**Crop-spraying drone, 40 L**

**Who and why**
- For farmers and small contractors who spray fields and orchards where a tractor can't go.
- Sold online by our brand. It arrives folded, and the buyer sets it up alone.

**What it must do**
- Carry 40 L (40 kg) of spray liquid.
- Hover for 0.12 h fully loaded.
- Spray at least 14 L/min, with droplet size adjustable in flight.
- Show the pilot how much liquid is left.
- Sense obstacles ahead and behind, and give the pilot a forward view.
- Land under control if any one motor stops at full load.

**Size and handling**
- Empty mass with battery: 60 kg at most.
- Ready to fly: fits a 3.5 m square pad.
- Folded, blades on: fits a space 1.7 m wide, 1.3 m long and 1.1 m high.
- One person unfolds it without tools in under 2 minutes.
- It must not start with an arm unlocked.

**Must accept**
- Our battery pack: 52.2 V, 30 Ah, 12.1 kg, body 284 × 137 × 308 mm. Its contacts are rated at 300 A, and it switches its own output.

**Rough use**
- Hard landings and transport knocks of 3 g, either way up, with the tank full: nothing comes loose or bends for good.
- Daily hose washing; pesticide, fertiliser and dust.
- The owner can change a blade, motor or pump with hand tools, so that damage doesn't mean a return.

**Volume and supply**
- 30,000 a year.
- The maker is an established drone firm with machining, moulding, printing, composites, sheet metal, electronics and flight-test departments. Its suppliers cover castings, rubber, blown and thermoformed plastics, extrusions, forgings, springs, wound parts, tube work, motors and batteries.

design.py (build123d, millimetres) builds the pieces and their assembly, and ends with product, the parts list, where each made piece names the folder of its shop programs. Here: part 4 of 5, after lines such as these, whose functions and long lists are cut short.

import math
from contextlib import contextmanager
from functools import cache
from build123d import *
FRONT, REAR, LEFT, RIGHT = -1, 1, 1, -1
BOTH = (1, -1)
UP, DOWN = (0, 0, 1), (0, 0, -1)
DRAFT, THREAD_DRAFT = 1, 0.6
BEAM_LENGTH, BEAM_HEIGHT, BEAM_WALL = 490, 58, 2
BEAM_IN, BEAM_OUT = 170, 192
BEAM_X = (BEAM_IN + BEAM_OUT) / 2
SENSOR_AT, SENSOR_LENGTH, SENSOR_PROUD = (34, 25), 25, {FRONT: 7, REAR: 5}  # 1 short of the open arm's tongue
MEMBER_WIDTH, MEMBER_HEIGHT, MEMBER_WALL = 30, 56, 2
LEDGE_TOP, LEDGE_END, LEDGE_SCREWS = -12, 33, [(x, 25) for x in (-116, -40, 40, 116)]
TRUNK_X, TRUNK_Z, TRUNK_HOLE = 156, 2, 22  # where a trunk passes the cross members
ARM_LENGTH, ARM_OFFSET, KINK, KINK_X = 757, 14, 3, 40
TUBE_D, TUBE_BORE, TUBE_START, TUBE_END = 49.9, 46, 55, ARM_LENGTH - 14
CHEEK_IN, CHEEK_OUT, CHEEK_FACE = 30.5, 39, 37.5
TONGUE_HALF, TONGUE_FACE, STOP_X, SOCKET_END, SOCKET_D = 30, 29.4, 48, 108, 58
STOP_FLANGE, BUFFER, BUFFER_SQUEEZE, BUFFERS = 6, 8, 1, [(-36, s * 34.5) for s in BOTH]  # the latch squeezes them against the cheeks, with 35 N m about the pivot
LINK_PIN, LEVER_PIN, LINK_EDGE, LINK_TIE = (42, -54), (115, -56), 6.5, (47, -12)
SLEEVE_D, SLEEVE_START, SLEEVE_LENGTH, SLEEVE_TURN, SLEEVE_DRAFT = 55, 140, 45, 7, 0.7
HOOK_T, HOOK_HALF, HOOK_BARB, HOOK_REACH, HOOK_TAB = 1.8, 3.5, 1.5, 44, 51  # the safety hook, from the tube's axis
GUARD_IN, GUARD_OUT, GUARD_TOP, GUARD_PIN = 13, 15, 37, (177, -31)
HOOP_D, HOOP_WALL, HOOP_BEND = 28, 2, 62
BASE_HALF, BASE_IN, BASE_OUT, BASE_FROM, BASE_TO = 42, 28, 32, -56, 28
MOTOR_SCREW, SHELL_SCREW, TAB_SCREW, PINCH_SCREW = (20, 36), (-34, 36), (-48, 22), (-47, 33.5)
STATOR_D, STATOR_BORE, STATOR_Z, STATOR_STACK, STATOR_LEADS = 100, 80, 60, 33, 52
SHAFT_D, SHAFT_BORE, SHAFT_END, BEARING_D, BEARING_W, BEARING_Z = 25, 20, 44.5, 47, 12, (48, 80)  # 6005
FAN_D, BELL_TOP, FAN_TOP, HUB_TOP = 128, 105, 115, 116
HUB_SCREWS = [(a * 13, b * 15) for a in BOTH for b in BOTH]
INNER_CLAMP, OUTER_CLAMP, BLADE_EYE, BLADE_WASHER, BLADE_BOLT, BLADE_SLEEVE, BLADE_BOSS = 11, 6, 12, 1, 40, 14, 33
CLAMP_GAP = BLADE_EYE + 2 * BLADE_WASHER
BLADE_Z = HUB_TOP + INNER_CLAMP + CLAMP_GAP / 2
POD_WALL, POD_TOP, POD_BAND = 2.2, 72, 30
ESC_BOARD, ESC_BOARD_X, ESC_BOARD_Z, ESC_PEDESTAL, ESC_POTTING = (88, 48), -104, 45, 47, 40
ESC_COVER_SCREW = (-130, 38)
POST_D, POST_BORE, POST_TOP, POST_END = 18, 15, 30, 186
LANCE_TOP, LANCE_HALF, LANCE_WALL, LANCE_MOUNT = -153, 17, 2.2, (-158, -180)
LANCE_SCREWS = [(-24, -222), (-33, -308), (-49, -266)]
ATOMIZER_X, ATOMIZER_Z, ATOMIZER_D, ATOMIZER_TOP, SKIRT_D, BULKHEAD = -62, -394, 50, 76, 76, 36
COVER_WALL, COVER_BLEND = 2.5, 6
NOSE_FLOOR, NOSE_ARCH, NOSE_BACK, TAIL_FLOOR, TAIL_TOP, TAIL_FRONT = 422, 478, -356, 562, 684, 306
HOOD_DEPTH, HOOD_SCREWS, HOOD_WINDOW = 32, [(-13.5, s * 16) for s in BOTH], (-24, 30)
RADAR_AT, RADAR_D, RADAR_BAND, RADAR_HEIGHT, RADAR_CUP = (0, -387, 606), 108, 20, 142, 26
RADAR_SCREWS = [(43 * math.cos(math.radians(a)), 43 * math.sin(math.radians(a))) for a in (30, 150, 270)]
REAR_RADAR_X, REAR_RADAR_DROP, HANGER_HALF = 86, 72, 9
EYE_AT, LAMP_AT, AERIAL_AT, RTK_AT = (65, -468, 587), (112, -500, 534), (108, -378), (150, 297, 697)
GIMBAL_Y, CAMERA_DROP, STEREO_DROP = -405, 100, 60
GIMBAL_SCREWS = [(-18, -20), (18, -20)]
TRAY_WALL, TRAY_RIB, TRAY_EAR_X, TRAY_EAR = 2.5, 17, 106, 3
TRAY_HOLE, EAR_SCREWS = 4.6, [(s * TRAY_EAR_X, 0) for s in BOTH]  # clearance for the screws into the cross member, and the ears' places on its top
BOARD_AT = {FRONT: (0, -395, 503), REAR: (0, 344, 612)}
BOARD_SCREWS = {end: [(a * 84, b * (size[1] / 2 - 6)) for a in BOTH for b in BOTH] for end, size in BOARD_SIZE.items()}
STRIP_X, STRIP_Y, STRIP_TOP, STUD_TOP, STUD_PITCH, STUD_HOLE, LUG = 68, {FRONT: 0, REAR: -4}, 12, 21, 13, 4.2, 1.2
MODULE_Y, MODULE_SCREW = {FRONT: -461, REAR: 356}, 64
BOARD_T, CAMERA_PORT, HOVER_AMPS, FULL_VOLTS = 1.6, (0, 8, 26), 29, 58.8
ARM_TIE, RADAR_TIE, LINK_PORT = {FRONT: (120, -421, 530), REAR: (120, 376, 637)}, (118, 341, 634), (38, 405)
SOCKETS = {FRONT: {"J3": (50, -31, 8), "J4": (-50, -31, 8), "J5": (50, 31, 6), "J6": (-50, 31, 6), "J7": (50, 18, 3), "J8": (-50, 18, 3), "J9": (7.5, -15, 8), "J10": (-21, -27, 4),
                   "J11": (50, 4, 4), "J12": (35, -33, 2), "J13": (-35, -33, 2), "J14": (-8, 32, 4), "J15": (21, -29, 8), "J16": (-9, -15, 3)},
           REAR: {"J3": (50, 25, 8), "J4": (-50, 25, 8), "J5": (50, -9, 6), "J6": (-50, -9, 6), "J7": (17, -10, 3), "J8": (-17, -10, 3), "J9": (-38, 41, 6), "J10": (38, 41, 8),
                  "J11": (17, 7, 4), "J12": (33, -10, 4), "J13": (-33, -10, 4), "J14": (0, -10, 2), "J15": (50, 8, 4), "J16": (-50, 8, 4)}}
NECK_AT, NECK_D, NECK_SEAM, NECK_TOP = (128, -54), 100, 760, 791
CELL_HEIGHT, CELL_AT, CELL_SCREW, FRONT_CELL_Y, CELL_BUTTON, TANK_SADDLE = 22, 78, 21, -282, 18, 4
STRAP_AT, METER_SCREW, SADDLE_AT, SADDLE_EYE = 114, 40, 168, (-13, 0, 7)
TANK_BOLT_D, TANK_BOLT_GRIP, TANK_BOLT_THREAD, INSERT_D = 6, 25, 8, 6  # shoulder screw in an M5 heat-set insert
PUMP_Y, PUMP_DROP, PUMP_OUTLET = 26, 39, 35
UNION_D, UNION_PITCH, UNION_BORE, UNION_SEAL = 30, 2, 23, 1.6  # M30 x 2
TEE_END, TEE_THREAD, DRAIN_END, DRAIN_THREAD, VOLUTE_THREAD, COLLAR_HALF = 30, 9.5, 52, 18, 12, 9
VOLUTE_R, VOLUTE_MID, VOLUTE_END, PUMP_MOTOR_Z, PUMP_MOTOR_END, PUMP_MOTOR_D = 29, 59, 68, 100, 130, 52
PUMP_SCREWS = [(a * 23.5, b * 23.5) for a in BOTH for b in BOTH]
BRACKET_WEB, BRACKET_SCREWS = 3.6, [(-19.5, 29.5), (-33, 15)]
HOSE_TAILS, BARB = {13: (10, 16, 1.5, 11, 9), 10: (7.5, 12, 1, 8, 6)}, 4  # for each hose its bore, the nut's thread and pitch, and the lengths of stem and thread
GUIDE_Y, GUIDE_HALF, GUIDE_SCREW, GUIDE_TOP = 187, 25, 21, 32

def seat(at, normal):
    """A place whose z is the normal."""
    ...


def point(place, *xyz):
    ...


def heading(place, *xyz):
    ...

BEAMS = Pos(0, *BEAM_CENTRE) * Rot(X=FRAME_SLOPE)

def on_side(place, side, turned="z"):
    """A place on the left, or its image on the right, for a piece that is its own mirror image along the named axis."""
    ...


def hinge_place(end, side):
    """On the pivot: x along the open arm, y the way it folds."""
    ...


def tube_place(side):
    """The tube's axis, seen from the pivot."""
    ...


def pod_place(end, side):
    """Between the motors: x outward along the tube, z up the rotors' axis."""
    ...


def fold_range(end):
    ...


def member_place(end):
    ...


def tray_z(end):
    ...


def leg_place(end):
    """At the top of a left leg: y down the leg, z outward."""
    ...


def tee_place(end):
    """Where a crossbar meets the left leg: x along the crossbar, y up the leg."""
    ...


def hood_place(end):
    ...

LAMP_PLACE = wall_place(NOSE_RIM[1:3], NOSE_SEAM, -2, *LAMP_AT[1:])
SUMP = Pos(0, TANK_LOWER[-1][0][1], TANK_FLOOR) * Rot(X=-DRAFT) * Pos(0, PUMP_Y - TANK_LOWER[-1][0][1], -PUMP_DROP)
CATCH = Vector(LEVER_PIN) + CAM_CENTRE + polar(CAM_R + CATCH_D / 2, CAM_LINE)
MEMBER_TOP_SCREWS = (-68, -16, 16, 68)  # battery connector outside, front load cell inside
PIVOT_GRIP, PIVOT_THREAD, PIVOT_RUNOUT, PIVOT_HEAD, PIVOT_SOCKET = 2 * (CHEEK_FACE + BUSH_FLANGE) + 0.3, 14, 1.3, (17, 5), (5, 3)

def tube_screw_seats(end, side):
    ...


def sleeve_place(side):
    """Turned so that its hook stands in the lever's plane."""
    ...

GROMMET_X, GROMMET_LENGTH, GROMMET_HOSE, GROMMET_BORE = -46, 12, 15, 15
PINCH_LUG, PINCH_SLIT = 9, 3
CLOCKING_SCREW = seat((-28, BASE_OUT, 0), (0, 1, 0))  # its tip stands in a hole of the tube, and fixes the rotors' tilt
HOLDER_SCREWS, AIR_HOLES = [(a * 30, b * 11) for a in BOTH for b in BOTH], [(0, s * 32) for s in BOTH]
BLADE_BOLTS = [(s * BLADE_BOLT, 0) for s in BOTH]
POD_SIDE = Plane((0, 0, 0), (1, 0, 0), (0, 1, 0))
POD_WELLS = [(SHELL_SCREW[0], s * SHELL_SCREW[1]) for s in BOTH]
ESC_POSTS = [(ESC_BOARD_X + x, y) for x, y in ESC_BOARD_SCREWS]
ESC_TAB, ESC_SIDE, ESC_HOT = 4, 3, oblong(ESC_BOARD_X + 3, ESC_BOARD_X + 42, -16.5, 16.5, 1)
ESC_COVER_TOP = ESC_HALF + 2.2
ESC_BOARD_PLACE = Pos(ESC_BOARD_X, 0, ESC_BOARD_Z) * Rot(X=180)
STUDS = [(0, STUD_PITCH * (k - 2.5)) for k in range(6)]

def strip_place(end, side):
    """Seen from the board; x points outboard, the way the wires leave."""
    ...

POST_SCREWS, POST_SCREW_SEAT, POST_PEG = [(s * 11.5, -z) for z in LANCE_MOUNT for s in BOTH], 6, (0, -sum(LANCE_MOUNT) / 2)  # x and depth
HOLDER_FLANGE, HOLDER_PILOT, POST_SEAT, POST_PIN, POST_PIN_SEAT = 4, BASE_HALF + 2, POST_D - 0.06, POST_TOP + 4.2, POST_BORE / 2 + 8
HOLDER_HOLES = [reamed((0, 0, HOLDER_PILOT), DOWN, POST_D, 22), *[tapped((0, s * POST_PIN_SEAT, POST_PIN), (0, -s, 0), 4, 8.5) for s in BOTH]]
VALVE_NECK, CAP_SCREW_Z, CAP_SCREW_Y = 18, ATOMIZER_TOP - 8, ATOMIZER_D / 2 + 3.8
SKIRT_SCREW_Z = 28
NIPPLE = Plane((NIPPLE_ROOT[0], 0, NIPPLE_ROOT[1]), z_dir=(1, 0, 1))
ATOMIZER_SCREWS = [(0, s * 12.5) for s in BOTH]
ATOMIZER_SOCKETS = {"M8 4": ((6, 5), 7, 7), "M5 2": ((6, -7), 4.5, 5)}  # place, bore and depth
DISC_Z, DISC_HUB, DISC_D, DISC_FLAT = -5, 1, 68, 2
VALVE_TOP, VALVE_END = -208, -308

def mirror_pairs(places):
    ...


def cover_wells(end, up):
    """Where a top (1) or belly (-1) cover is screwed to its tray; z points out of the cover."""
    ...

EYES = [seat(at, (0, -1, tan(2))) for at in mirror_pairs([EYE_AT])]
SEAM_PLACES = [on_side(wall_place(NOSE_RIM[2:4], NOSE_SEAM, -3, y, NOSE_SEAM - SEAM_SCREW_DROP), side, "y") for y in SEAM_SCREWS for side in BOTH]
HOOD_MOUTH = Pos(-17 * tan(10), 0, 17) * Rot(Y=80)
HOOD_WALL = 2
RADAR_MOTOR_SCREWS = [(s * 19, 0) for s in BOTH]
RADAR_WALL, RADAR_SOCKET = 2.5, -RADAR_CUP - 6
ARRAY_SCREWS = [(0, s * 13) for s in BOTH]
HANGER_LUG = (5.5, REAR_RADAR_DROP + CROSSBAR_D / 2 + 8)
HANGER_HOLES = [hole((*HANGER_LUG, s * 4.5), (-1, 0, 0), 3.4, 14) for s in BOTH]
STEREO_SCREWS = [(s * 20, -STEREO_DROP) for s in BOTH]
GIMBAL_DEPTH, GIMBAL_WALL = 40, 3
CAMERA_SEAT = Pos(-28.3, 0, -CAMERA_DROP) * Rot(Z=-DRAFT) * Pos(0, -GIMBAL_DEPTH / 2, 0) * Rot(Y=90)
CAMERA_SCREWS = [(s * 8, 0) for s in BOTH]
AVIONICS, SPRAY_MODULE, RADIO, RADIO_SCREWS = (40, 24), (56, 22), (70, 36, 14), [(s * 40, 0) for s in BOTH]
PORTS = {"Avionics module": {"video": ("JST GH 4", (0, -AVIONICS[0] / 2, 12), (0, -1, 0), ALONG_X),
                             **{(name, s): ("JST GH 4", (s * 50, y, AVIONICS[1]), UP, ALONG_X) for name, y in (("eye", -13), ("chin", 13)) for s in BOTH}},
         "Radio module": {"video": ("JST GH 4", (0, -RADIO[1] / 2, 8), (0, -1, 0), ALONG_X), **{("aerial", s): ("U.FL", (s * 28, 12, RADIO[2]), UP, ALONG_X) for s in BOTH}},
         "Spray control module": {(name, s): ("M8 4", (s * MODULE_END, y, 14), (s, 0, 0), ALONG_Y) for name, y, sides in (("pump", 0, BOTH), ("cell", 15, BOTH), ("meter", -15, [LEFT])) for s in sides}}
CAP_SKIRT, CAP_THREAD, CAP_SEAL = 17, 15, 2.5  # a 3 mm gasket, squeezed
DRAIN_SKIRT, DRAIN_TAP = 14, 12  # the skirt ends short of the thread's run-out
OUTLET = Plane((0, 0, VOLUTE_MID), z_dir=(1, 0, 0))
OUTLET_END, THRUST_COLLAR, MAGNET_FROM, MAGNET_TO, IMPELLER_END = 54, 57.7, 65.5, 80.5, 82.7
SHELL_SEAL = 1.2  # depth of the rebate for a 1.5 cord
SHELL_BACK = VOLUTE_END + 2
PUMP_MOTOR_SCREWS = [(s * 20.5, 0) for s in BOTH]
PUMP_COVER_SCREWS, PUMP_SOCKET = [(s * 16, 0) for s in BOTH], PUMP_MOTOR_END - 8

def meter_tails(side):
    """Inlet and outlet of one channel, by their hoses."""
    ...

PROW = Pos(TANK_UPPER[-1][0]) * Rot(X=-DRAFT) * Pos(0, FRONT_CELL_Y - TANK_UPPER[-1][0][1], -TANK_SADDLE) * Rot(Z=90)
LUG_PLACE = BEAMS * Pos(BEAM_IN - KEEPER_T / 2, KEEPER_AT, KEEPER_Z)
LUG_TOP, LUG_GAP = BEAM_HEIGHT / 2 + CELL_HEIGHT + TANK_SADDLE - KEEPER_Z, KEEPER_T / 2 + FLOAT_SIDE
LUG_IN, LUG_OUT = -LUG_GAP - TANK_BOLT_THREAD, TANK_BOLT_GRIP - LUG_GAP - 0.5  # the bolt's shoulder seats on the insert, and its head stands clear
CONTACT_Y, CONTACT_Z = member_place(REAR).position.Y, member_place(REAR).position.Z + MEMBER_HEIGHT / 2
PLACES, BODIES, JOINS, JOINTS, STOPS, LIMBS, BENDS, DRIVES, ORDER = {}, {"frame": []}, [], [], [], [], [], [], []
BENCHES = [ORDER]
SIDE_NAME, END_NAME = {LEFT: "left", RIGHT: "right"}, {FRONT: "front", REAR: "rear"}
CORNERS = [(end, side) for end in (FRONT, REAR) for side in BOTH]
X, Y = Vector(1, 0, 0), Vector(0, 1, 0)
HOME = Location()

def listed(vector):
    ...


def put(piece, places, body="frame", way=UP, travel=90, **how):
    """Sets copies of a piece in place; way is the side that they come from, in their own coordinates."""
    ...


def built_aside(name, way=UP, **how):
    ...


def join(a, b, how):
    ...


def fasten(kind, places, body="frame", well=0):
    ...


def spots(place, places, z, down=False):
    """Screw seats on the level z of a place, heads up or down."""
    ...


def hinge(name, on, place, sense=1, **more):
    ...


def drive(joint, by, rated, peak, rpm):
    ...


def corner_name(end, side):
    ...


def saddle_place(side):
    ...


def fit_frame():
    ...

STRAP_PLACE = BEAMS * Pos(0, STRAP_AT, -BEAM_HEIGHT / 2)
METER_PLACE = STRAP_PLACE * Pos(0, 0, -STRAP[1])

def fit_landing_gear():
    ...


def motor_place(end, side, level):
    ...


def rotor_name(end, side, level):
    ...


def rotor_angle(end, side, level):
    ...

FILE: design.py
def fit_motor(end, side, level, arm):
    """Outrunner, 100 x 33, 48 rpm/V. Seen from its own blades, the front left and rear right pairs turn clockwise."""
    motor, rotor = motor_place(end, side, level), rotor_name(end, side, level)
    spin = motor * Rot(Z=rotor_angle(end, side, level))
    out = heading(motor, *UP)
    with built_aside(f"motor of {rotor}", out):
        carrier = put("Stator carrier", motor, arm)
        inner_rings = []
        for z, way in zip(BEARING_Z, (DOWN, UP)):
            put("Wave spring" if way == DOWN else "Bearing spacer", motor, arm if way == DOWN else rotor, way)
            outer_ring = put("Rotor bearing outer ring", motor * Pos(0, 0, z), arm, way)
            inner_rings.append(put("Rotor bearing inner ring", motor * Pos(0, 0, z), rotor, way))
            together()
            join(outer_ring, carrier, "glue" if way == DOWN else "press")
        stator = put("Motor stator", motor, arm)
        join(stator, carrier, "glue")
        with built_aside(f"bell of {rotor}", out):
            bell = put("Motor bell", spin, rotor)
            magnets = put("Motor rotor", spin, rotor, DOWN)
            shaft = put("Motor shaft", spin, rotor)
        join(magnets, bell, "glue")
        for other in (bell, *inner_rings):
            join(shaft, other, "press")
        join(put("Circlip", spin, rotor, DOWN), shaft, "snap")
        put("Motor fan", spin, rotor)
        put("Inner blade clamp", spin * Pos(0, 0, HUB_TOP), rotor)
        fasten("ISO4762 M5x20", spots(spin, HUB_SCREWS, HUB_TOP + INNER_CLAMP), rotor)
        if end == REAR and level < 0:
            with built_aside(f"post of {rotor}", -out):
                join(put("Post holder", motor, arm), put("Lance post", pod_place(end, side), arm, DOWN), "glue")
                fasten("ISO4762 M4x8", [motor * seat(h["at"], -Vector(h["along"])) for h in HOLDER_HOLES[1:]], arm)
            fasten("ISO4762 M4x12", spots(motor, HOLDER_SCREWS, BASE_HALF - HOLDER_FLANGE, True), arm)
    fasten("ISO7380 M5x10", [motor * seat((a * MOTOR_SCREW[0], b * BASE_OUT, MOTOR_SCREW[1]), Y * b) for a in BOTH for b in BOTH], arm)
    hinge(rotor, arm, motor * Pos(0, 0, BLADE_Z), end * side)
    drive(rotor, [stator, magnets], 15, 20, 2500)


def together():
    """The last two copies go in at one step."""
    last = BENCHES[-1].pop()
    BENCHES[-1][-1]["put"] += last["put"]


def controller_place(end, side, level):
    return motor_place(end, side, level) * Rot(X=-90)


def fit_controller(end, side, level, arm):
    place = controller_place(end, side, level)
    with built_aside(f"controller of {rotor_name(end, side, level)}", heading(place, *UP)):
        put("Controller board", place * ESC_BOARD_PLACE, arm)  # its leads are soldered in first
        gap_pad = put("Thermal pad", place, arm)
        housing = put("Controller housing", place, arm)
        join(put(f"{END_NAME[end].capitalize()} lamp lens", place, arm, -X), housing, "glue")
        join(gap_pad, housing, "glue")  # by its own tack
        fasten("ISO4762 M3x6", spots(place, ESC_POSTS, ESC_BOARD_Z - BOARD_T, True), arm)
        join(put("Controller potting", place, arm, in_place="poured"), housing, "glue")
    fasten("ISO4762 M4x8", spots(place, [(TAB_SCREW[0], s * TAB_SCREW[1]) for s in BOTH], BASE_OUT + ESC_TAB), arm)


HOOK_OPEN, LEVER_OPEN, LINK_OPEN, BLADE_FOLD, BLADE_SWING = 7, -111, -24, 90, 112
PRESSED = {"arm": -0.45, "latch link": -0.8}  # as the cam passes its dead centre, it draws the arm this much further into its buffers
LINK_SWING = {FRONT: LINK_OPEN, REAR: -43}
PARKED = {(FRONT, 1): 12, (FRONT, -1): 12, (REAR, 1): 12, (REAR, -1): 40}  # how far folded blades point away from the body


def parked(end, side):
    """Latch open and blades laid together along the arm."""
    pose = {f"latch lever {corner_name(end, side)}": LEVER_OPEN, f"latch link {corner_name(end, side)}": LINK_OPEN}
    for level in BOTH:
        rotor = rotor_name(end, side, level)
        pose[rotor] = end * side * (90 - end * side * level * PARKED[end, level] - rotor_angle(end, side, level)) % 360
        pose |= {f"blade 1 of {rotor}": BLADE_FOLD, f"blade 2 of {rotor}": -BLADE_FOLD}
    return pose


def unlocking(end, side):
    return {f"{joint} {corner_name(end, side)}": angle for joint, angle in {"safety hook": HOOK_OPEN, **PRESSED}.items()}


def fit_arm(end, side):
    name, pivot, pod = corner_name(end, side), hinge_place(end, side), pod_place(end, side)
    arm, link, lever, corner = f"arm {name}", f"latch link {name}", f"latch lever {name}", f"Hinge fork {name}-1"
    upright = Rot(X=90 + 90 * end * side)
    with built_aside(arm, heading(pivot, *X)):
        root = put(f"Arm root {SIDE_NAME[side]}", pivot, arm)
        catch = put("Catch pin", pivot * Pos(CATCH) * Pos(0, 0, -9), arm)
        buffers = put("Stop buffer", [pivot * seat((STOP_X, *at), -X) for at in BUFFERS], arm, travel=12)
        tube = put(f"Arm tube {name}", pod * Pos(-ARM_LENGTH, 0, 0), arm, X)
        fasten("ISO7380 M5x10", tube_screw_seats(end, side), arm)
        sleeve = put("Arm sleeve", pivot * sleeve_place(side), arm, X, TUBE_END)
        join(put("Guard pin", pivot * sleeve_place(side) * Pos(*GUARD_PIN, -GUARD_OUT), arm), sleeve, "press")
        join(put("Tube grommet", pod, arm, X), tube, "press")
        join(put("Motor base", pod, arm, X), tube, "clamp")
        fasten("ISO4762 M5x20", [pod * seat((PINCH_SCREW[0], PINCH_LUG, PINCH_SCREW[1]), Y)], arm)
        fasten("ISO7380 M5x10", [pod * CLOCKING_SCREW], arm)
        for level in BOTH:
            fit_motor(end, side, level, arm)
        for level in BOTH:
            fit_controller(end, side, level, arm)
    for bush in put("Pivot bush", [pivot * Rot(X=a) * Pos(0, 0, CHEEK_FACE) for a in (0, 180)]):
        join(bush, corner, "press")
    head = pivot * upright * Pos(0, 0, PIVOT_GRIP / 2)
    JOINS.extend([[catch, root, "press"], [tube, root, "glue"], [sleeve, tube, "glue"], [put("Pivot bolt", head, arm), root, "press"]])
    put("Pivot washer", spots(head, [(0, 0)], -PIVOT_GRIP, True), arm)
    put("Lock nut M8", spots(head, [(0, 0)], -PIVOT_GRIP - 1.6, True), arm)
    link_place, lever_place = pivot * Pos(*LINK_PIN), pivot * Pos(*LEVER_PIN)
    bar = put("Latch link", link_place, link, (0.6, -0.8, 0))
    put("Link bolt", link_place * upright * Pos(0, 0, CHEEK_FACE))
    put("Lock nut M5", spots(link_place * upright, [(0, 0)], -CHEEK_FACE, True))
    handle = put("Latch lever", lever_place, lever, path=[listed(heading(pivot, 18, -60, 0))], aside={f"safety hook {name}": listed(heading(pivot, 4, 0, 0))})
    join(put("Link pin", link_place * Pos(*LINK_TIE, -16), link), bar, "press")
    join(put("Lever pin", lever_place * Pos(0, 0, -16), link), bar, "press")
    before = parked(FRONT, side) | {f"arm {corner_name(FRONT, side)}": fold_range(FRONT)} if end == REAR else {}
    hinge(arm, "frame", pivot, range=[PRESSED["arm"], fold_range(end)], after=before | parked(end, side), holds_by=[handle, catch])
    hinge(link, "frame", link_place, range=[LINK_SWING[end], 0], after={lever: LEVER_OPEN}, holds_by=[handle, catch])
    hinge(lever, link, lever_place, range=[LEVER_OPEN, 0], after=unlocking(end, side), holds_by=[handle, sleeve])
    LIMBS.append({"name": f"safety hook {name}", "of": sleeve, "range": [0, HOOK_OPEN], "at": listed(point(pivot * sleeve_place(side), SLEEVE_START + HOOK_T / 2, -SLEEVE_D / 2 - 0.5, 0)),
                  "axis": listed(heading(pivot * sleeve_place(side), *UP)), "box": [[SLEEVE_START - 3, -HOOK_TAB - 1, -HOOK_HALF - 1], [SLEEVE_START + 4, -SLEEVE_D / 2 - 0.5, HOOK_HALF + 1]]})
    BENDS.extend([buffer, corner] for buffer in buffers)
    # Folded, the arm passes the barbs of its soft cradle and ends in its bore, which is no hard stop
    STOPS.extend([{"joint": arm, "at": PRESSED["arm"], "between": [buffers[0], corner]}, {"joint": link, "at": 0, "between": [bar, root]}, {"joint": lever, "at": 0, "between": [handle, sleeve]}])


def close_pod(end, side):
    arm = f"arm {corner_name(end, side)}"
    for level in BOTH:
        half = motor_place(end, side, level)
        put("Controller cover", half, arm, path=[listed(heading(half, 0, 0, 32)), listed(heading(half, -12, 0, 0)), listed(heading(half, 0, 0, 400))])
        x, y = ESC_COVER_SCREW
        fasten("TAPPING 2.9x6.5", spots(half, [(x, s * y) for s in BOTH], ESC_COVER_TOP), arm, 15)
    for level in BOTH:
        half = motor_place(end, side, level)
        put("Pod shell", half, arm, Y)
        fasten("ISO4762 M4x8", spots(half * POD_SIDE.location, POD_WELLS, BASE_OUT + POD_WALL), arm)


def fit_blades(end, side, level):
    rotor, spin = rotor_name(end, side, level), motor_place(end, side, level) * Rot(Z=rotor_angle(end, side, level))
    kind = f"{'Upper' if level > 0 else 'Lower'} blade {'ccw' if end * side * level > 0 else 'cw'}"
    floor = HUB_TOP + INNER_CLAMP
    for k in (1, 2):
        bolt = spin * Rot(Z=180 * (k - 1)) * Pos(BLADE_BOLT, 0, floor)
        put("Blade sleeve", bolt, rotor)
        washer = put("Blade friction washer", bolt, rotor)
        copy = put(kind, bolt * Pos(0, 0, CLAMP_GAP / 2) * Rot(X=90 - 90 * level), f"blade {k} of {rotor}", (0, 0, level))
        put("Blade friction washer", bolt * Pos(0, 0, CLAMP_GAP - BLADE_WASHER), rotor)
        hinge(f"blade {k} of {rotor}", rotor, bolt, range=[-BLADE_SWING, BLADE_SWING], holds_by=[washer, copy])
    plate = put("Outer blade clamp", spin * Pos(0, 0, floor + CLAMP_GAP), rotor)
    fasten("ISO7380 M8x30", spots(spin, BLADE_BOLTS, floor + CLAMP_GAP + OUTER_CLAMP), rotor)
    if end == FRONT or level > 0:
        join(put("Hub cap", spin * Pos(0, 0, floor + CLAMP_GAP + OUTER_CLAMP), rotor), plate, "snap")


def fit_lance(side):
    arm, pod, name = f"arm {corner_name(REAR, side)}", pod_place(REAR, side), f"atomizer {SIDE_NAME[side]}"
    place = pod * Pos(ATOMIZER_X, 0, ATOMIZER_Z)
    put("Lance body", pod, arm, -Y)
    with built_aside(name, heading(pod, *Y)):
        housing = put("Atomizer housing", place, arm)
        motor, shaft = put("Atomizer motor", place, arm), put("Atomizer shaft", place, name)
        together()
        fasten("ISO4762 M3x8", spots(place, ATOMIZER_SCREWS, BULKHEAD - 2.5, True), arm)
        with built_aside(f"disc of {name}", heading(place, *DOWN)):
            join(put("Spray disc", place, name), put("Spray disc lid", place, name), "weld")
        put("Lock nut M5", spots(place, [(0, 0)], DISC_Z, True), name)
        elbow = put("Feed elbow", place, arm, X)
        join(elbow, housing, "weld")
        hose = put("Feed hose", pod, arm, NIPPLE.z_dir)
        valve = put("Spray valve", pod, arm)
        put("Hose nut 10", pod * Pos(0, 0, VALVE_TOP), arm, travel=20)
        for clip, barb in ((place * NIPPLE.location * Pos(0, 0, 17), elbow), (pod * Pos(0, 0, VALVE_END + 4), valve)):
            join(put("Hose clip", clip, arm, in_place="opened"), hose, "clamp")
            join(hose, barb, "press")
    put("Lance cover", pod, arm, Y)
    fasten("TAPPING 2.9x13", spots(pod * POD_SIDE.location, POST_SCREWS, POST_SCREW_SEAT), arm)
    fasten("TAPPING 2.9x9.5", [pod * seat((x, LANCE_WALL, z), Y) for x, z in LANCE_SCREWS], arm)
    fasten("TAPPING 2.9x9.5", [place * seat((0, s * CAP_SCREW_Y, CAP_SCREW_Z), Y * s) for s in BOTH], arm)
    fasten("TAPPING 2.9x6.5", [place * seat((0, s * ATOMIZER_D / 2, SKIRT_SCREW_Z), Y * s) for s in BOTH], arm)
    hinge(name, arm, place)
    drive(name, [motor, shaft], 0.08, 0.2, 12000)  # up to 3 L/min; the full 8 L/min slows it to 7,000 rpm

def fit_radar(name, place):
    base = put("Radar base", place)
    motor, rotor = put("Radar motor", place), put("Radar rotor", place, name)
    together()
    fasten("ISO4762 M3x8", spots(place, RADAR_MOTOR_SCREWS, -RADAR_CUP, True))
    put("Radar array", place, name)
    fasten("ISO4762 M3x8", spots(place, ARRAY_SCREWS, 11.5), name)
    join(put("Radome", place), base, "glue")
    hinge(name, "frame", place)
    drive(name, [motor, rotor], 0.05, 0.12, 900)


REAR_RADAR = Plane((REAR_RADAR_X, tee_place(REAR).position.Y, tee_place(REAR).position.Z - REAR_RADAR_DROP), (0, -1, 0), (-1, 0, 0)).location


def fit_rear_radar():
    for piece, place in (("Radar hanger", REAR_RADAR * Pos(0, 0, -2)), ("Radar stay", REAR_RADAR * Pos(0, 0, RADAR_HEIGHT + 2))):
        if piece == "Radar stay":
            with built_aside("rear radar", -X):
                fit_radar("rear radar", REAR_RADAR)
            fasten("ISO4762 M4x10", spots(REAR_RADAR, RADAR_SCREWS, -4, True))
        join(put(piece, place), "Rear crossbar-1", "clamp")
        heads = [place * seat(h["at"], X) for h in HANGER_HOLES]
        fasten("ISO4762 M3x16", heads)
        put("Lock nut M3", [head * Pos(0, 0, -2 * HANGER_LUG[0]) * Rot(X=180) for head in heads], travel=12)


MODULE_PLACES = {FRONT: Pos(0, MODULE_Y[FRONT], tray_z(FRONT) + 9), REAR: Pos(0, MODULE_Y[REAR], tray_z(REAR)) * Rot(X=180)}
RADIO_PLACE = MODULE_PLACES[FRONT] * Pos(0, 0, AVIONICS[1])
GIMBAL = Pos(0, GIMBAL_Y, NOSE_ARCH) * Rot(X=-DRAFT)


def fit_electronics():
    for end, pieces in ((FRONT, ("Nose tray", "Nose board", "Avionics module")), (REAR, ("Tail tray", "Power board", "Spray control module"))):
        put(pieces[0], HOME, way=Y * end)
        fasten("TAPPING 4.2x13", spots(member_place(end), LEDGE_SCREWS, LEDGE_TOP + TRAY_WALL) + spots(member_place(end), EAR_SCREWS, MEMBER_HEIGHT / 2 + TRAY_EAR))
        put(f"{pieces[1]} case", Pos(BOARD_AT[end]))
        with built_aside(pieces[1].lower()):
            bare = put(pieces[1], Pos(BOARD_AT[end]))
            for strip in put("Stud strip", [Pos(BOARD_AT[end]) * strip_place(end, side) for side in BOTH]):
                join(strip, bare, "solder")
        fasten("TAPPING 2.9x13", spots(Pos(BOARD_AT[end]), BOARD_SCREWS[end], BOARD_T))
        put(pieces[2], MODULE_PLACES[end])
        fasten("TAPPING 2.9x9.5", spots(MODULE_PLACES[end], mirror_pairs([(MODULE_SCREW, 0)]), 2.5))
    put("Radio module", RADIO_PLACE)
    fasten("ISO4762 M3x8", spots(RADIO_PLACE, RADIO_SCREWS, 2.5))
    join(put("Battery connector", HOME), "Power board-1", "solder")
    fasten("TAPPING 4.2x13", spots(HOME, [(x, CONTACT_Y) for x in MEMBER_TOP_SCREWS[::3]], CONTACT_Z + 4))
    for end, name in ((FRONT, "Nose board"), (REAR, "Power board")):
        join(put(f"{name} potting", Pos(BOARD_AT[end]), in_place="poured"), f"{name} case-1", "glue")


def close_terminals():
    for number, (end, side) in enumerate(CORNERS, 1):
        strip = Pos(BOARD_AT[end]) * strip_place(end, side)
        put("Lock nut M5", spots(strip, STUDS, STRIP_TOP + LUG), travel=12)
        join(put("Terminal boot", strip, travel=20), f"Stud strip-{number}", "press")


def fit_hoods(end):
    for side in BOTH:
        place = on_side(hood_place(end), side, "y")
        with built_aside(f"hood {corner_name(end, side)}", heading(place, *UP)):
            join(put("Cable hood", place), put("Cable sleeve", place * HOOD_MOUTH), "snap")
        fasten("ISO4762 M3x10", spots(place, HOOD_SCREWS, HOOD_WALL), well=20)
        put("Lock nut M3", spots(place, HOOD_SCREWS, -COVER_WALL, True), travel=12)


def fit_stud(piece, places):
    copies_ = put(piece, places)
    put("Thin nut M8", [place * Pos(0, 0, -COVER_WALL) * Rot(X=180) for place in places])
    return copies_


def screw_cover(end, up):
    fasten("TAPPING 3.5x9.5", [well.location * Pos(0, 0, COVER_WALL) for well in cover_wells(end, up)], well=40)


def fit_bellies():
    with built_aside("nose belly", -Y):
        put("Nose belly cover", HOME)
        lamps = [on_side(LAMP_PLACE, side, "y") for side in BOTH]
        for lamp, place in zip(fit_stud("Work lamp", lamps), lamps):
            for lens in put("Work lamp lens", [place * Pos(s * 12, 0, 0) for s in BOTH]):
                join(lens, lamp, "glue")
        fit_stud("Radio aerial", spots(HOME, mirror_pairs([AERIAL_AT]), NOSE_FLOOR, True))
        with built_aside("cameras", DOWN):
            put("Camera bracket", GIMBAL)
            put("Stereo camera bar", GIMBAL * Pos(0, -GIMBAL_DEPTH, -STEREO_DROP) * Rot(X=90))
            fasten("ISO4762 M3x8", spots(GIMBAL * Rot(X=90), STEREO_SCREWS, GIMBAL_DEPTH - GIMBAL_WALL, True))
            axis = GIMBAL * CAMERA_SEAT
            motor, camera = put("Camera tilt motor", axis), put("Pilot camera", axis, "camera tilt")
            together()
            fasten("ISO4762 M3x8", spots(axis, CAMERA_SCREWS, -3, True))
        fasten("TAPPING 2.9x9.5", spots(Pos(GIMBAL.position), GIMBAL_SCREWS, COVER_WALL))
        fit_hoods(FRONT)
    hinge("camera tilt", "frame", axis, range=[-15, 90])
    drive("camera tilt", [motor, camera], 0.02, 0.05, 15)
    with built_aside("tail belly", Y):
        put("Tail belly cover", HOME)
        fit_hoods(REAR)
    for end in BOTH:
        screw_cover(end, -1)


def fit_tops():
    with built_aside("nose top", UP):
        cover = put("Nose top cover", HOME)
        for eye in put("Vision camera", EYES):
            join(eye, cover, "glue")
        with built_aside("front radar", UP):
            fit_radar("front radar", Pos(RADAR_AT))
        fasten("ISO4762 M4x8", spots(Pos(RADAR_AT), RADAR_SCREWS, -COVER_WALL, True))
    with built_aside("tail top", UP):
        put("Tail top cover", HOME)
        fit_stud("RTK antenna", [Pos(at) for at in mirror_pairs([RTK_AT])])
    for end in BOTH:
        screw_cover(end, 1)
    fasten("TAPPING 2.9x9.5", SEAM_PLACES)


def pump_place(side):
    return SUMP * Rot(X=PUMP_OUTLET) * Plane((0, 0, 0), Y, X * side).location


def bracket_place(side):
    return SUMP * Plane((side * (PUMP_MOTOR_Z + 8), 0, 0), Y, X).location


def fit_pump(side):
    name, place = f"pump {SIDE_NAME[side]}", pump_place(side)
    put("Union collar", place * Pos(0, 0, TEE_END + UNION_SEAL / 2))
    put("Strainer", place * Pos(0, 0, TEE_END + UNION_SEAL / 2))
    with built_aside(name, path=[[side * 22, 0, 0], [0, 0, -120]]):
        put("Pump volute", place)
        put("Hose nut 13", place * OUTLET.offset(OUTLET_END).location, travel=25)
        put("Pump O-ring", place * Pos(0, 0, VOLUTE_END - SHELL_SEAL / 2))
        with built_aside(f"wet end of {name}", X * side):
            shell = put("Pump shell", place)
            with built_aside(f"impeller of {name}", X * -side):
                magnet, bush = put("Impeller magnet", place, name), put("Impeller bush", place, name)
                together()
                impeller = put("Pump impeller", place, name)
            join(put("Pump spindle", place, way=DOWN), shell, "press")  # and trapped by the volute's spider
        with built_aside(f"drive of {name}", X * side):
            put("Pump housing", place)
            motor, cup = put("Pump motor", place), put("Pump magnet cup", place, name)
            together()
            fasten("ISO4762 M3x8", spots(place, PUMP_MOTOR_SCREWS, PUMP_MOTOR_Z - 2.5, True))
        fasten("TAPPING 2.9x13", spots(place, PUMP_SCREWS, SHELL_BACK + 3))
    put("Pump bracket", bracket_place(side), way=(0, 0, side))
    fasten("ISO4762 M4x16", spots(bracket_place(side), BRACKET_SCREWS, side * BRACKET_WEB / 2, side == RIGHT))
    put("Lock nut M4", spots(bracket_place(side), BRACKET_SCREWS, -side * 1.5 * BRACKET_WEB, side == LEFT), travel=11)
    put("Pump cover", place)
    fasten("ISO4762 M3x8", spots(place, PUMP_COVER_SCREWS, PUMP_MOTOR_END + 2.5))
    JOINS.extend([[impeller, magnet, "overmould"], [impeller, bush, "overmould"], [magnet, cup, "magnet"]])  # the magnets couple through the shell, without touching
    hinge(name, "frame", place * Pos(0, 0, VOLUTE_END))
    drive(name, [motor, cup], 0.15, 0.4, 8000)


def fit_tank():
    """Once its two bolts are out and hoses and cables off, it lifts out with its pumps; halfway up it is drawn forward, past the flow meter."""
    neck, drain, ears = Pos(*NECK_AT, NECK_TOP), SUMP * Rot(X=-90), [on_side(LUG_PLACE, side, "y") for side in BOTH]
    cells = {**{f"Side load cell-{k}": BEAMS * Pos(side * BEAM_X, CELL_AT, BEAM_HEIGHT / 2 + CELL_HEIGHT) for k, side in enumerate(BOTH, 1)}, "Front load cell-1": PROW}
    with built_aside("tank", path=[[0, 0, 220], [0, -16, 0], [0, 0, 360]]):
        tank = put("Tank", HOME)
        for cell, place in cells.items():
            saddle = put("Tank saddle", place, way=DOWN, travel=12)
            JOINS.extend([[saddle, tank, "weld"], [saddle, cell, "rests"]])
        for side, place in zip(BOTH, ears):
            with built_aside(f"{SIDE_NAME[side]} tank lug", heading(place, *DOWN)):
                lug = put("Tank lug", place)
                join(put("Lug insert", place * seat((LUG_IN, 0, 0), -X), travel=TANK_BOLT_THREAD + 4), lug, "press")  # set hot
            join(lug, tank, "weld")
        join(put("Neck ring", neck), tank, "weld")
        join(put("Sump tee", SUMP, way=DOWN), tank, "weld")
        put("Drain gasket", drain * Pos(0, 0, DRAIN_END + UNION_SEAL / 2))
        put("Drain cap", drain * Pos(0, 0, DRAIN_END))
        for side in BOTH:
            join(put("Pump lug", bracket_place(side) * Pos(0, 0, -side * BRACKET_WEB), way=-Y), tank, "weld")
            fit_pump(side)
        put("Cap gasket", neck)
        join(put("Tank cap", neck), put("Vent valve", neck * Pos(0, 0, CAP_SEAL + 7)), "snap")
    put("Tank bolt, nylon patch lock", [place * seat((TANK_BOLT_GRIP - LUG_GAP, 0, 0), X) for place in ears], travel=TANK_BOLT_GRIP + TANK_BOLT_THREAD + 4)  # 2 N m


def fit_all():
    fit_frame()
    fit_landing_gear()
    fit_electronics()
    fit_bellies()
    for corner in CORNERS:
        fit_arm(*corner)
    close_terminals()
    for corner in CORNERS:
        close_pod(*corner)
    for corner in CORNERS:
        for level in BOTH:
            fit_blades(*corner, level)
    for side in BOTH:
        fit_lance(side)
    fit_tops()
    fit_tank()
    join(put("Battery", HOME, travel=420), "Battery connector-1", "snap")


def copies(piece, shape):
    return [place * shape for place in PLACES[piece]]


# ---------------------------------------------------------------- wiring and hoses

HARNESSES, BOARDS = [], {FRONT: "Nose board-1", REAR: "Power board-1"}
BUS, MOTOR_BUS, SPRAY_BUS = ([(bus + "H", "AWG26 yellow", 0.05), (bus + "L", "AWG26 green", 0.05)] for bus in ("CAN", "MCAN", "SCAN"))
PAIRS, POTTED = "4x0.14 twisted pair cable", "Power board potting-1"
CELL = [(net, f"AWG26 {colour}", 0.02) for net, colour in (("EXCP", "red"), ("EXCN", "black"), ("SIGP", "green"), ("SIGN", "white"))]
CAMERA = [(net, f"AWG28 {colour}", 0.3) for net, colour in (("GND", "black"), ("+12VA", "red"), ("DP", "green"), ("DN", "white"))]
FREE_LENGTHS = {**{f"{end} {half} {part}": lengths for end in ("Front", "Rear") for half in ("upper", "lower") for part, lengths in (("controller", [48, 51, 63]), ("phases", [53]))},
                "Front arm": [45, 58, 90, 909, 100, 162, 100, 162], "Rear arm": [46, 65, 90, 95, 906, 100, 162, 100, 162, 352], "Front arm sensor": [210], "Rear arm sensor": [195], "Valve": [96],
                "Trunk": [195, 122, 122, 82, 205, 57, 122, 54, 112], "Left pump and scale": [195, 120, 90, 330, 135, 60, 50, 75], "Right pump and scale": [190, 120, 90, 330, 60, 50],
                "Pump hose": [245], "Arm hose": [116, 938, 260], "Flight controller": [42], "Throttles": [28], "Second supply": [42], "Radio": [34], "Video": [32], "Front scale": [55],
                "Front radar": [110], "Work lamp": [115], "Aerial": [265], "Vision camera": [165], "Stereo camera": [255], "Pilot camera": [270], "Spray power": [115], "Spray bus": [115],
                "Battery data": [60], "RTK antenna": [175], "Rear radar": [120, 225, 92, 92, 155]}


def signals(*nets):
    return [(net, "AWG26 white", 0.01) for net in nets]


def supply(net, size, amps):
    return [("GND", f"{size} silicone black", amps), (net, f"{size} silicone red", amps)]


def wires(a, b, cores, first=1, second=1):
    return [[net, f"{a}.{first + k}", f"{b}.{second + k}", size, amps] for k, (net, size, amps) in enumerate(cores)]


def jacketed(kind, a, b, cores, first=1):
    return {"kind": kind, "from": a, "to": b, "cores": [[net, str(first + k), str(1 + k), size.split()[-1], amps] for k, (net, size, amps) in enumerate(cores)]}


def header(end, number):
    return {"board": BOARDS[end], "ref": f"J{number}", "keyed": "coloured sleeve", "amps": 3}  # JST JWPF, sealed


def terminal(copy, by, at, out, **ways):
    """An end on a copy, given in its own coordinates."""
    piece, number = copy.rsplit("-", 1)
    place = PLACES[piece][int(number) - 1]
    return {"on": copy, "by": by, "at": listed(point(place, *at)), **{key: listed(heading(place, *way)) for key, way in {"out": out, **ways}.items()}}


def lugs(end, side, pair):
    """Two ring lugs on a stud strip: the upper (0) or lower (1) controller's, or the trunk's (2); the first is the return."""
    strip = Pos(BOARD_AT[end]) * Pos(side * STRIP_X, STRIP_Y[end], BOARD_T + STRIP_TOP)
    a, b = (point(strip, 0, -end * STUDS[k][1], 0) for k in ((0, 1), (2, 3), (5, 4))[pair])
    return {"on": f"Stud strip-{CORNERS.index((end, side)) + 1}", "by": "ring M5", "at": listed((a + b) / 2), "out": [side, 0, 0], "row": list(UP), "pins": {"1": listed(a), "2": listed(b)},
            **({"mm2": 16, "amps": 100} if pair == 2 else {"mm2": 6, "amps": 55})}  # copper tube lugs, 16-5 and 6-5


def port(unit, name, **ways):
    plug, at, out, row = PORTS[unit][name]
    return terminal(unit + "-1", plug, at, out, row=row, **ways)


def tie(copy, place, at, along):
    return {"tie": copy, "at": listed(point(place, *at)), "along": listed(heading(place, *along).normalized())}


def grommet(end, side, z):
    pod = pod_place(end, side)
    return {"by": f"Tube grommet-{CORNERS.index((end, side)) + 1}", "at": listed(point(pod, GROMMET_X, 0, z)), "along": listed(heading(pod, *X))}


def led(place, *points, side=LEFT):
    return [listed(point(place, side * x, y, z)) for x, y, z in points]


def harness(name, side, after, ends, runs, conductors, holds=None):
    lengths, laid = iter(FREE_LENGTHS.get(name, [0] * 20)), []
    for run in runs:
        via, more = (run[:-1], run[-1]) if isinstance(run[-1], dict) else (run, {})
        laid.append({"via": [item for node in via[:-1] for item in ([node, next(lengths)] if isinstance(node, str) else [node])] + via[-1:], **more})
    HARNESSES.append({"name": f"{name} {SIDE_NAME[side]}" if side else name, "after": after, "ends": ends, "holds": holds or {}, "runs": laid,
                      "wires": [c for c in conductors if isinstance(c, list)], "cables": [c for c in conductors if isinstance(c, dict)]})


def lead(name, side, after, a, b, points, cores):
    """One run between two ends: twisted wires, or a ready-made cable."""
    ready = isinstance(cores, dict)
    harness(name, side, after, {"a": a, "b": b}, [["a", *points, "b", {} if ready else {"cover": "twisted"}]], [{"from": "a", "to": "b", **cores}] if ready else wires("a", "b", cores))


# Sleeved 5.5 mm bullets and a sealed signal plug lie under the pod's shell, in a motor's coordinates
POD_PLUGS = {"supply": ("bullet", (-28, 41, -9)), "phases": ("bullet", (-26, 41, 11)), "signal": ("M5 4", (-9, 41.5, -21))}


def pod_plug(end, side, level, name, way, **more):
    """One half of a pair; its wires leave toward the controller (-1) or away from it (1)."""
    motor, (by, at) = motor_place(end, side, level), POD_PLUGS[name]
    return {"on": f"Motor base-{CORNERS.index((end, side)) + 1}", "by": by, "at": listed(point(motor, *at)), "out": listed(heading(motor, way, 0, 0)), "row": listed(heading(motor, *UP)),
            **({"pitch": 7.5, "mm2": 6, "amps": 90} if by == "bullet" else {}), **more}


def wire_controller(end, side, level, half):
    """Its three leads are soldered in on the bench, before it is housed and potted."""
    number, name, motor = CORNERS.index((end, side)) + 1, f"{END_NAME[end].capitalize()} {half}", motor_place(end, side, level)
    copy = 2 * number - (level > 0)
    phases = [(phase, "AWG10 silicone black", 40) for phase in "UVW"]
    others = {plug: f"{END_NAME[end].capitalize()} arm {SIDE_NAME[side]}.{half} {plug}" for plug in POD_PLUGS} | {"phases": f"{name} phases {SIDE_NAME[side]}.plug"}
    ends = {plug: pod_plug(end, side, level, plug, -1, after=f"Lever pin-{number}", mates=others[plug]) for plug in POD_PLUGS}
    ends |= {f"{plug} pads": {"board": f"Controller board-{copy}", "ref": f"J{k}", "out": listed(heading(motor, 0.6, -0.8, 0))} for k, plug in enumerate(POD_PLUGS, 1)}
    runs = [[f"{plug} pads", *led(motor, (-56, 37.5, z)), plug] for plug, z in zip(POD_PLUGS, (-7, 7, -14.5))]
    harness(f"{name} controller", side, f"Controller board-{copy}", ends, runs,
            [*wires("supply pads", "supply", supply("VBAT", "AWG10", HOVER_AMPS)), *wires("phases pads", "phases", phases), jacketed(PAIRS, "signal pads", "signal", MOTOR_BUS + signals("PWM", "RETURN"))])
    mates = {plug: pod_plug(end, side, level, plug, 1, mates=f"{HARNESSES[-1]['name']}.{plug}") for plug in POD_PLUGS}
    harness(f"{name} phases", side, f"Lever pin-{number}", {"plug": mates.pop("phases"), "motor": terminal(f"Motor stator-{copy}", "lead", (4, 47.6, STATOR_LEADS), DOWN)},
            [["plug", "motor"]], wires("plug", "motor", phases))
    return {f"{half} {plug}": mate for plug, mate in mates.items()}


def wire_arm(end, side):
    number, name, pod, pivot = CORNERS.index((end, side)) + 1, END_NAME[end].capitalize(), pod_place(end, side), hinge_place(end, side)
    hood, hand, (x, y, z) = on_side(hood_place(end), side, "y"), 1 + (side == RIGHT), ARM_TIE[end]
    ends = {"upper lugs": lugs(end, side, 0), "lower lugs": lugs(end, side, 1), "signal plug": header(end, 2 + hand)} | ({"spray plug": header(end, 14 + hand)} if end == REAR else {})
    holds = {"tray": tie(f"{'Nose' if end == FRONT else 'Tail'} tray-1", HOME, (side * x, y, z), (side, 0, -0.4)), "pod": grommet(end, side, 0)}
    runs = [[plug, "tray"] for plug in ends]
    slack = led(pivot * tube_place(side), (60, 0, 0), *[(130 + 88 * k, 0, 13 * (-1) ** k) for k in range(6)])
    runs.append(["tray", *led(hood, (HOOD_WINDOW[0] - 2, 0, 0)), *led(hood * HOOD_MOUTH, (0, 0, 2), (0, 0, 37)), *led(pivot, (19, -45, 0), (28, -22, 0)), *slack, "pod"])
    conductors = []
    for level, half in zip(BOTH, ("upper", "lower")):
        motor, throttle = motor_place(end, side, level), f"PWM{2 * number - (level > 0)}>PWM"
        ends |= wire_controller(end, side, level, half)
        runs += [["pod", *led(motor, (-14, 9, 0), (2, 14, 0), (7, 26, -2)), f"{half} supply"],
                 ["pod", *led(motor, (-10, 8, 7), (12, 24, 5), (26, 40, 8), (40, 45, -8)), f"{half} signal"]]
        conductors += [*wires(f"{half} lugs", f"{half} supply", supply("VBAT", "AWG10", HOVER_AMPS)),
                       jacketed(PAIRS, "signal plug", f"{half} signal", MOTOR_BUS + signals(throttle, "GND>RETURN"), 1 + 4 * (level < 0))]
    if end == REAR:
        feed, valve = (terminal(f"Atomizer motor-{hand}", plug, (*at, BULKHEAD + 32), UP) for plug, (at, *_) in ATOMIZER_SOCKETS.items())
        ends["atomizer"] = feed
        runs.append(["pod", *led(pod, (-20, 0, -6), (-5.2, 0, -34), (-5.2, 0, -188), (-14.5, 4, -222), (-34, 5, -256)), "atomizer"])
        conductors.append(jacketed(PAIRS, "spray plug", "atomizer", supply("ATOML" if side == LEFT else "ATOMR", "AWG26", 2) + SPRAY_BUS))
        lead("Valve", side, f"@atomizer {SIDE_NAME[side]}", valve, terminal(f"Spray valve-{hand}", "lead", (-10, -4.6, -236), (-1, 0, -0.4)), led(pod, (-38, -6, -272)), supply("VALVE", "AWG26", 0.45))
    harness(f"{name} arm", side, f"Lever pin-{number}", ends, runs, conductors, holds)
    way = [(150, -352, 476), (134, -364, 500), (100, -358, 541), (60, -358, 547)] if end == FRONT else [(145, 298, 634), (95, 302, 654), (40, 320, 654)]
    lead(f"{name} arm sensor", side, POTTED, terminal(f"Arm sensor-{number}", "lead", (0, 0, -SENSOR_LENGTH), DOWN), header(end, 6 + hand), led(HOME, *way, side=side),
         supply("+12VB" if end == FRONT else "+12VC", "AWG26", 0.01) + signals(f"ARM{number}"))


def wire_frame(side):
    beam, number, inside = f"Side beam {SIDE_NAME[side]}-1", 1 + (side == RIGHT), side * (BEAM_IN - 8)
    ties = {f"beam {k + 1}": tie(beam, BEAMS, (inside, y, 0), -Y) for k, y in enumerate((160, 40, -80, -160))}
    forks = {"rear fork": {"at": [side * 132, 306, 620], "along": [side, -0.2, -0.4]}, "front fork": {"at": [side * 130, -366, 515], "along": [-side, -0.5, 0.2]}}
    ends = {f"{END_NAME[end]} {kind}": plug for end in BOTH for kind, plug in (("lugs", lugs(end, side, 2)), ("plug", header(end, 4 + number)))}
    runs = [["rear fork", *led(HOME, (TRUNK_X, 274, 607), (161, GUIDE_Y, 603), side=side), *ties, *led(HOME, (TRUNK_X, -319, 503), side=side), "front fork", {"cover": "braid"}],
            *[[name, name.split()[0] + " fork"] for name in ends]]
    cores = MOTOR_BUS + signals("PWM5", "PWM6", "PWM7", "PWM8") if side == LEFT else BUS + CELL
    harness("Trunk", side, POTTED, ends, runs,
            [*wires("rear lugs", "front lugs", supply("VBAT", "AWG6", 2 * HOVER_AMPS + 1)), jacketed("6x0.14 screened twisted pair cable", "rear plug", "front plug", cores)], ties | forks)
    units = {"pump": terminal(f"Pump motor-{number}", "M8 4", (PUMP_MOTOR_D / 2, 0, PUMP_SOCKET), X) | {"after": "@tank"},
             "cell": terminal(f"Side load cell-{number}", "lead", (-side * 11, 8, 8), (-side, 0.5, -0.5))}
    holds = {"beam": tie(beam, BEAMS, (inside + 4 * side, 178, -15), -Y), "strap": tie("Meter strap-1", STRAP_PLACE, (side * 126, 0, 2.6), (-side, -0.4, 0)),
             "fork": {"at": [side * 126, 318, 574], "along": [0.35 * side, -1, -0.1]}}
    runs = [["fork", *led(HOME, (159, 235, 565), side=side), "beam", {"cover": "ties"}],
            ["beam", *led(BEAMS, (160, 115, 11), side=side), "cell"],
            ["beam", *led(BEAMS, (155, 134, -24), side=side), "strap", *led(STRAP_PLACE, (100, -18, -12), side=side), *led(HOME, (104, 80, 480), (120, 92, 320), side=side), "pump"]]
    conductors = [jacketed("4x0.25 twisted pair cable", "pump plug", "pump", supply("PUMP", "AWG24", 2.5) + SPRAY_BUS), *wires("cell plug", "cell", CELL)]
    if side == LEFT:
        units["meter"] = terminal("Flow meter-1", "lead", (72, 0, -7), X)
        runs.append(["beam", *led(METER_PLACE, (135, 18, -7)), "meter"])
        conductors.append(jacketed(PAIRS, "meter plug", "meter", supply("METER", "AWG26", 0.1) + SPRAY_BUS))
    ends = units | {f"{unit} plug": port("Spray control module", (unit, side)) | {"keyed": "coloured sleeve"} for unit in units}
    harness(f"{SIDE_NAME[side].capitalize()} pump and scale", None, POTTED, ends, runs + [[f"{unit} plug", "fork"] for unit in units], conductors, holds)
    lead("Pump hose", side, "@tank", terminal(f"Pump volute-{number}", "fitting", (OUTLET_END, 0, VOLUTE_MID), X),
         terminal("Flow meter-1", "fitting", meter_tails(side)[13].position, DOWN), led(HOME, (VOLUTE_MID, 100, 340), side=side), {"kind": "white PU hose 13x10", "d": 13})


def wire_nose():
    for name, number, cores in (("Flight controller", 9, supply("+12VA", "AWG24", 1.6) + MOTOR_BUS + BUS + signals("ARM1", "ARM2")), ("Throttles", 15, signals(*[f"PWM{n}" for n in range(1, 9)])),
                                ("Second supply", 16, supply("+12VB", "AWG24", 1.6) + signals("LAMP"))):
        lead(name, None, POTTED, header(FRONT, number), terminal("Avionics module-1", "lead", (SOCKETS[FRONT][f"J{number}"][0], AVIONICS[0] / 2, 21), (0, 1, 0.6)), [], cores)
    lead("Radio", None, POTTED, header(FRONT, 10), terminal("Radio module-1", "lead", (-20, RADIO[1] / 2, 8), Y), [], supply("+12VA", "AWG24", 0.5) + BUS)
    lead("Video", None, POTTED, port("Avionics module", "video"), port("Radio module", "video"), [], signals("TXP", "TXN", "RXP", "RXN"))  # Ethernet
    lead("Front scale", None, POTTED, header(FRONT, 14), terminal("Front load cell-1", "lead", (0, -11, 12), -Y), [], CELL)
    lead("Front radar", None, "@nose belly", header(FRONT, 11), terminal("Radar motor-2", "M8 4", (0, 0, RADAR_SOCKET), DOWN, exit=(0.8, 0.6, 0)), led(HOME, (42, -358, 545)), supply("+12VB", "AWG24", 1.4) + BUS)
    for number, side in enumerate(BOTH, 1):
        lead("Work lamp", side, "@nose belly", header(FRONT, 11 + number), terminal(f"Work lamp-{number}", "lead", (0, 0, -9), DOWN),
             led(HOME, (66, -440, 532), (90, -472, 534), side=side), [("LAMPS", "AWG24 black", 0.7), ("+12VB", "AWG24 red", 0.7)])
        lead("Aerial", side, "@nose belly", port("Radio module", ("aerial", side), exit=(0.6 * side, 0.8, 0)), terminal(f"Radio aerial-{number}", "lead", (0, 0, -9), DOWN),
             led(HOME, (60, -400, 556), (120, -388, 545), (137, -385, 495), side=side), {"kind": "coax", "d": 1.4})
        lead("Vision camera", side, "@nose belly", port("Avionics module", ("eye", side)), terminal(f"Vision camera-{number}", "JST GH 4", (0, 0, -16), DOWN, row=X),
             led(HOME, (64, -436, 570), (54, -468, 550), side=side), CAMERA)
    up_the_port = [(4, -387, 470), (4, -388, 525), (36, -425, 548)]
    lead("Stereo camera", None, "@nose belly", terminal("Stereo camera bar-1", "lead", (0, 0, 0), DOWN), port("Avionics module", ("chin", LEFT)), led(HOME, (2, -398, 430), *up_the_port), CAMERA)
    lead("Pilot camera", None, "@nose belly", terminal("Camera tilt motor-1", "lead", (0, 13, 6), Y), port("Avionics module", ("chin", RIGHT)), led(HOME, (16, -390, 405), *up_the_port, side=RIGHT), CAMERA)


def wire_tail():
    x, y = LINK_PORT
    for name, number, side, cores in (("Spray power", 9, RIGHT, 2 * supply("SPRAY", "AWG24", 2.5) + SPRAY_BUS), ("Spray bus", 10, LEFT, BUS + CELL + signals("ARM3", "ARM4"))):
        lead(name, None, POTTED, header(REAR, number), terminal("Spray control module-1", "lead", (side * x, -SPRAY_MODULE[0] / 2, 14), -Y),
             led(HOME, (x, y - 9, 644), (x, y, 600), side=side), cores)
    lead("Battery data", None, POTTED, header(REAR, 14), terminal("Battery connector-1", "lead", (0, CONTACT_Y + 14, CONTACT_Z + 8), Y), [], BUS)
    for number, side in enumerate(BOTH, 1):
        lead("RTK antenna", side, "@tail belly", header(REAR, 11 + number), terminal(f"RTK antenna-{number}", "JST GH 4", (0, 0, -9), DOWN, row=X),
             led(HOME, (70, 322, 655), (125, 303, 658), side=side), supply("+12VC", "AWG26", 0.1) + BUS)
    leg = leg_place(REAR)
    ties = {"post": tie("Tail tray-1", HOME, RADAR_TIE, (1, 0, -0.5)),
            **{f"leg {k + 1}": tie("Landing hoop-1", leg, (0, down, -HOOP_D / 2 - 2.5), Y) for k, down in enumerate((90, 180, 270))}}
    harness("Rear radar", None, POTTED, {"board": header(REAR, 11), "radar": terminal("Radar motor-1", "M8 4", (0, 0, RADAR_SOCKET), DOWN)},
            [["board", "post", *led(HOME, (142, 332, 612), (146, 305, 580), (152, 296, 545)), *list(ties)[1:], *led(HOME, (180, 382, 232), (174, 398, 175)), "radar"]],
            [jacketed("4x0.25 twisted pair cable", "board", "radar", supply("+12VC", "AWG24", 1.4) + BUS)], ties)

def lay_arm_hose(side):
    """From the flow meter under the beam, through the hinge, the arm and the lower motor to the valve."""
    pivot, pod, number = hinge_place(REAR, side), pod_place(REAR, side), 1 + (side == RIGHT)
    ends = {"meter": terminal("Flow meter-1", "fitting", meter_tails(side)[10].position, (side, 0, 0)), "valve": terminal(f"Spray valve-{number}", "fitting", (0, 0, VALVE_TOP), UP)}
    holds = {"beam": {"by": f"Hose saddle-{number}", "at": listed(point(saddle_place(side), *SADDLE_EYE)), "along": listed(heading(saddle_place(side), 0, -side, 0))},
             "pod": grommet(REAR, side, GROMMET_HOSE)}
    round_the_pivot = [(-22, 0), (-8, -19), (10, -28), (34, -20)]
    harness("Arm hose", side, f"Lever pin-{2 + number}", ends,
            [["meter", *led(METER_PLACE, (145, 22, -14), side=side), "beam", *led(BEAMS, (200, 235, -27), side=side), *led(pivot, *[(x, y, 15 * side) for x, y in round_the_pivot]),
              *led(pivot * tube_place(side), *[(120 + 86 * k, 16 * (-1) ** k, 0) for k in range(7)]), "pod", *led(pod, (-10, 0, 2), (2.2, 0, -34), (2.2, 0, -POST_END)), "valve"]],
            [{"kind": "white PU hose 10x7.5", "d": 10, "from": "meter", "to": "valve"}], holds)


def wire_all():
    for corner in CORNERS:
        wire_arm(*corner)
    for side in BOTH:
        wire_frame(side)
        lay_arm_hose(side)
    wire_nose()
    wire_tail()


# ---------------------------------------------------------------- bill of materials

def made(material, finish, *names, **more):
    return {name: {"folder": name.lower().replace(" ", "_"), "material": material, "finish": finish, **more} for name in names}


def bought(what, finish, material, grams, **more):
    return {"bought": what, "finish": finish, "material": material, "grams": grams, **more}


def thread(d, pitch, start, end, male=False):
    return {"male": male, "d": d, "pitch": pitch, "from": listed(Vector(start)), "to": listed(Vector(end))}


PITCH = {3: 0.5, 4: 0.7, 5: 0.8, 6: 1, 8: 1.25}


def threads(d, places, z0, z1):
    return [thread(d, PITCH[d], (at[0], at[1], z0), (at[0], at[1], z1)) for at in places]


def tail_thread(hose, place):
    _, d, pitch, stem, length = HOSE_TAILS[hose]
    return thread(d, pitch, point(place, 0, 0, -stem), point(place, 0, 0, -stem - length), True)


def union(z0, z1, male=False, axis=UP):
    return thread(UNION_D, UNION_PITCH, Vector(axis) * z0, Vector(axis) * z1, male)


BLACK, DARK, GREY, MID_GREY, PAINTED = "#1c1c1e plastic", "#2d2e31 plastic", "#a4a7aa plastic", "#85898d plastic", "#1e1f22 paint"
NYLON, CAST, WROUGHT = "PA6-GF30", "aluminium A380", "aluminium 6061-T6"
BLADE_RESIN = "PPS-GF40"
ROTOR_MOTOR = "frameless outrunner motor 100 x 33, 48 rpm/V, 52 V 4000 W, sensorless"
ATOMIZER_MOTOR = "sealed brushless motor with driver, Hall encoder and valve output, 38 x 32, 52 V 100 W"
PUMP_MOTOR = "sealed brushless motor with driver, Hall encoder and magnet coupling, 52 x 30, 52 V 130 W"
RADAR_MOTOR = "direct-drive motor 50 x 24 with driver, encoder and slip ring, 12 V 5 W"
PILOT_CAMERA = "pilot camera on a tilt motor with encoder, 12 V 3 W"
STUD_THREAD = [thread(8, 1.25, (0, 0, 0), (0, 0, -9), True)]
SCREWS = ["ISO4762 M3x6", "ISO4762 M3x8", "ISO4762 M3x10", "ISO4762 M3x16", "ISO4762 M4x8", "ISO4762 M4x10", "ISO4762 M4x12", "ISO4762 M4x16", "ISO4762 M5x20",
          "ISO7380 M5x10", "ISO7380 M6x25", "ISO7380 M8x30",
          "TAPPING 2.9x6.5", "TAPPING 2.9x9.5", "TAPPING 2.9x13", "TAPPING 3.5x9.5", "TAPPING 3.5x13", "TAPPING 4.2x13"]
PIECES = {
    **made(WROUGHT, "#202226 anodised", "Side beam left", "Side beam right", "Cross member", "Meter strap", "Front crossbar", "Rear crossbar", "Inner blade clamp", "Outer blade clamp"),
    **made(WROUGHT, "aluminium", "Motor base"),
    **made(WROUGHT, PAINTED, "Landing hoop"),
    **made(CAST, PAINTED, *[f"Hinge fork {corner_name(*corner)}" for corner in CORNERS], "Leg cap", "Arm root left", "Arm root right", "Latch link", "Motor bell",
           "Controller housing", "Stator carrier", "Post holder"),
    **made(CAST, "#3a3c40 paint", "Radar base"),
    **made("stainless steel 420", PAINTED, "Latch lever"),
    **made("stainless steel 304", "stainless steel", "Lance post", "Tank keeper"),
    **made("alloy steel 42CrMo4", "nickel", "Motor shaft"),
    **made("bolt steel 23MnB4", "zinc steel", "Pivot bolt", threads=[thread(8, 1.25, (0, 0, -PIVOT_GRIP), (0, 0, -PIVOT_GRIP - PIVOT_THREAD), True)]),
    **made(BLADE_RESIN, "#e4e6ea plastic", "Upper blade cw", "Upper blade ccw", "Lower blade cw", "Lower blade ccw"),
    **made(NYLON, BLACK, "Tee clamp cap", "Tee clamp body", "Battery guide", "Motor fan", "Lance cover", "Lance body", "Nose tray", "Tail tray", "Radar hanger", "Radar stay", "Camera bracket",
           "Nose board case", "Power board case"),
    **made("PA6", DARK, "Pod shell", "Controller cover", "Arm sleeve"),
    **made("TPU", BLACK, "Foot", "Arm cradle"),  # 60 Shore D
    **made("TPU", DARK, "Hub cap"),
    **made("PP-GF30", BLACK, "Atomizer housing", "Spray disc", "Spray disc lid", "Pump shell", "Pump impeller", "Pump housing", "Pump cover"),
    **made("PP-GF30", BLACK, "Pump volute", threads=[union(TEE_END + UNION_SEAL, TEE_END + UNION_SEAL + VOLUTE_THREAD, True), tail_thread(13, OUTLET.offset(OUTLET_END).location)]),
    **made("PP-GF30", BLACK, "Union collar", threads=[union(-COLLAR_HALF, 0), union(0, COLLAR_HALF)]),  # the second is left-handed
    **made("PP-GF30", BLACK, "Drain cap", threads=[union(-DRAIN_SKIRT, DRAIN_TAP - DRAIN_SKIRT)]),
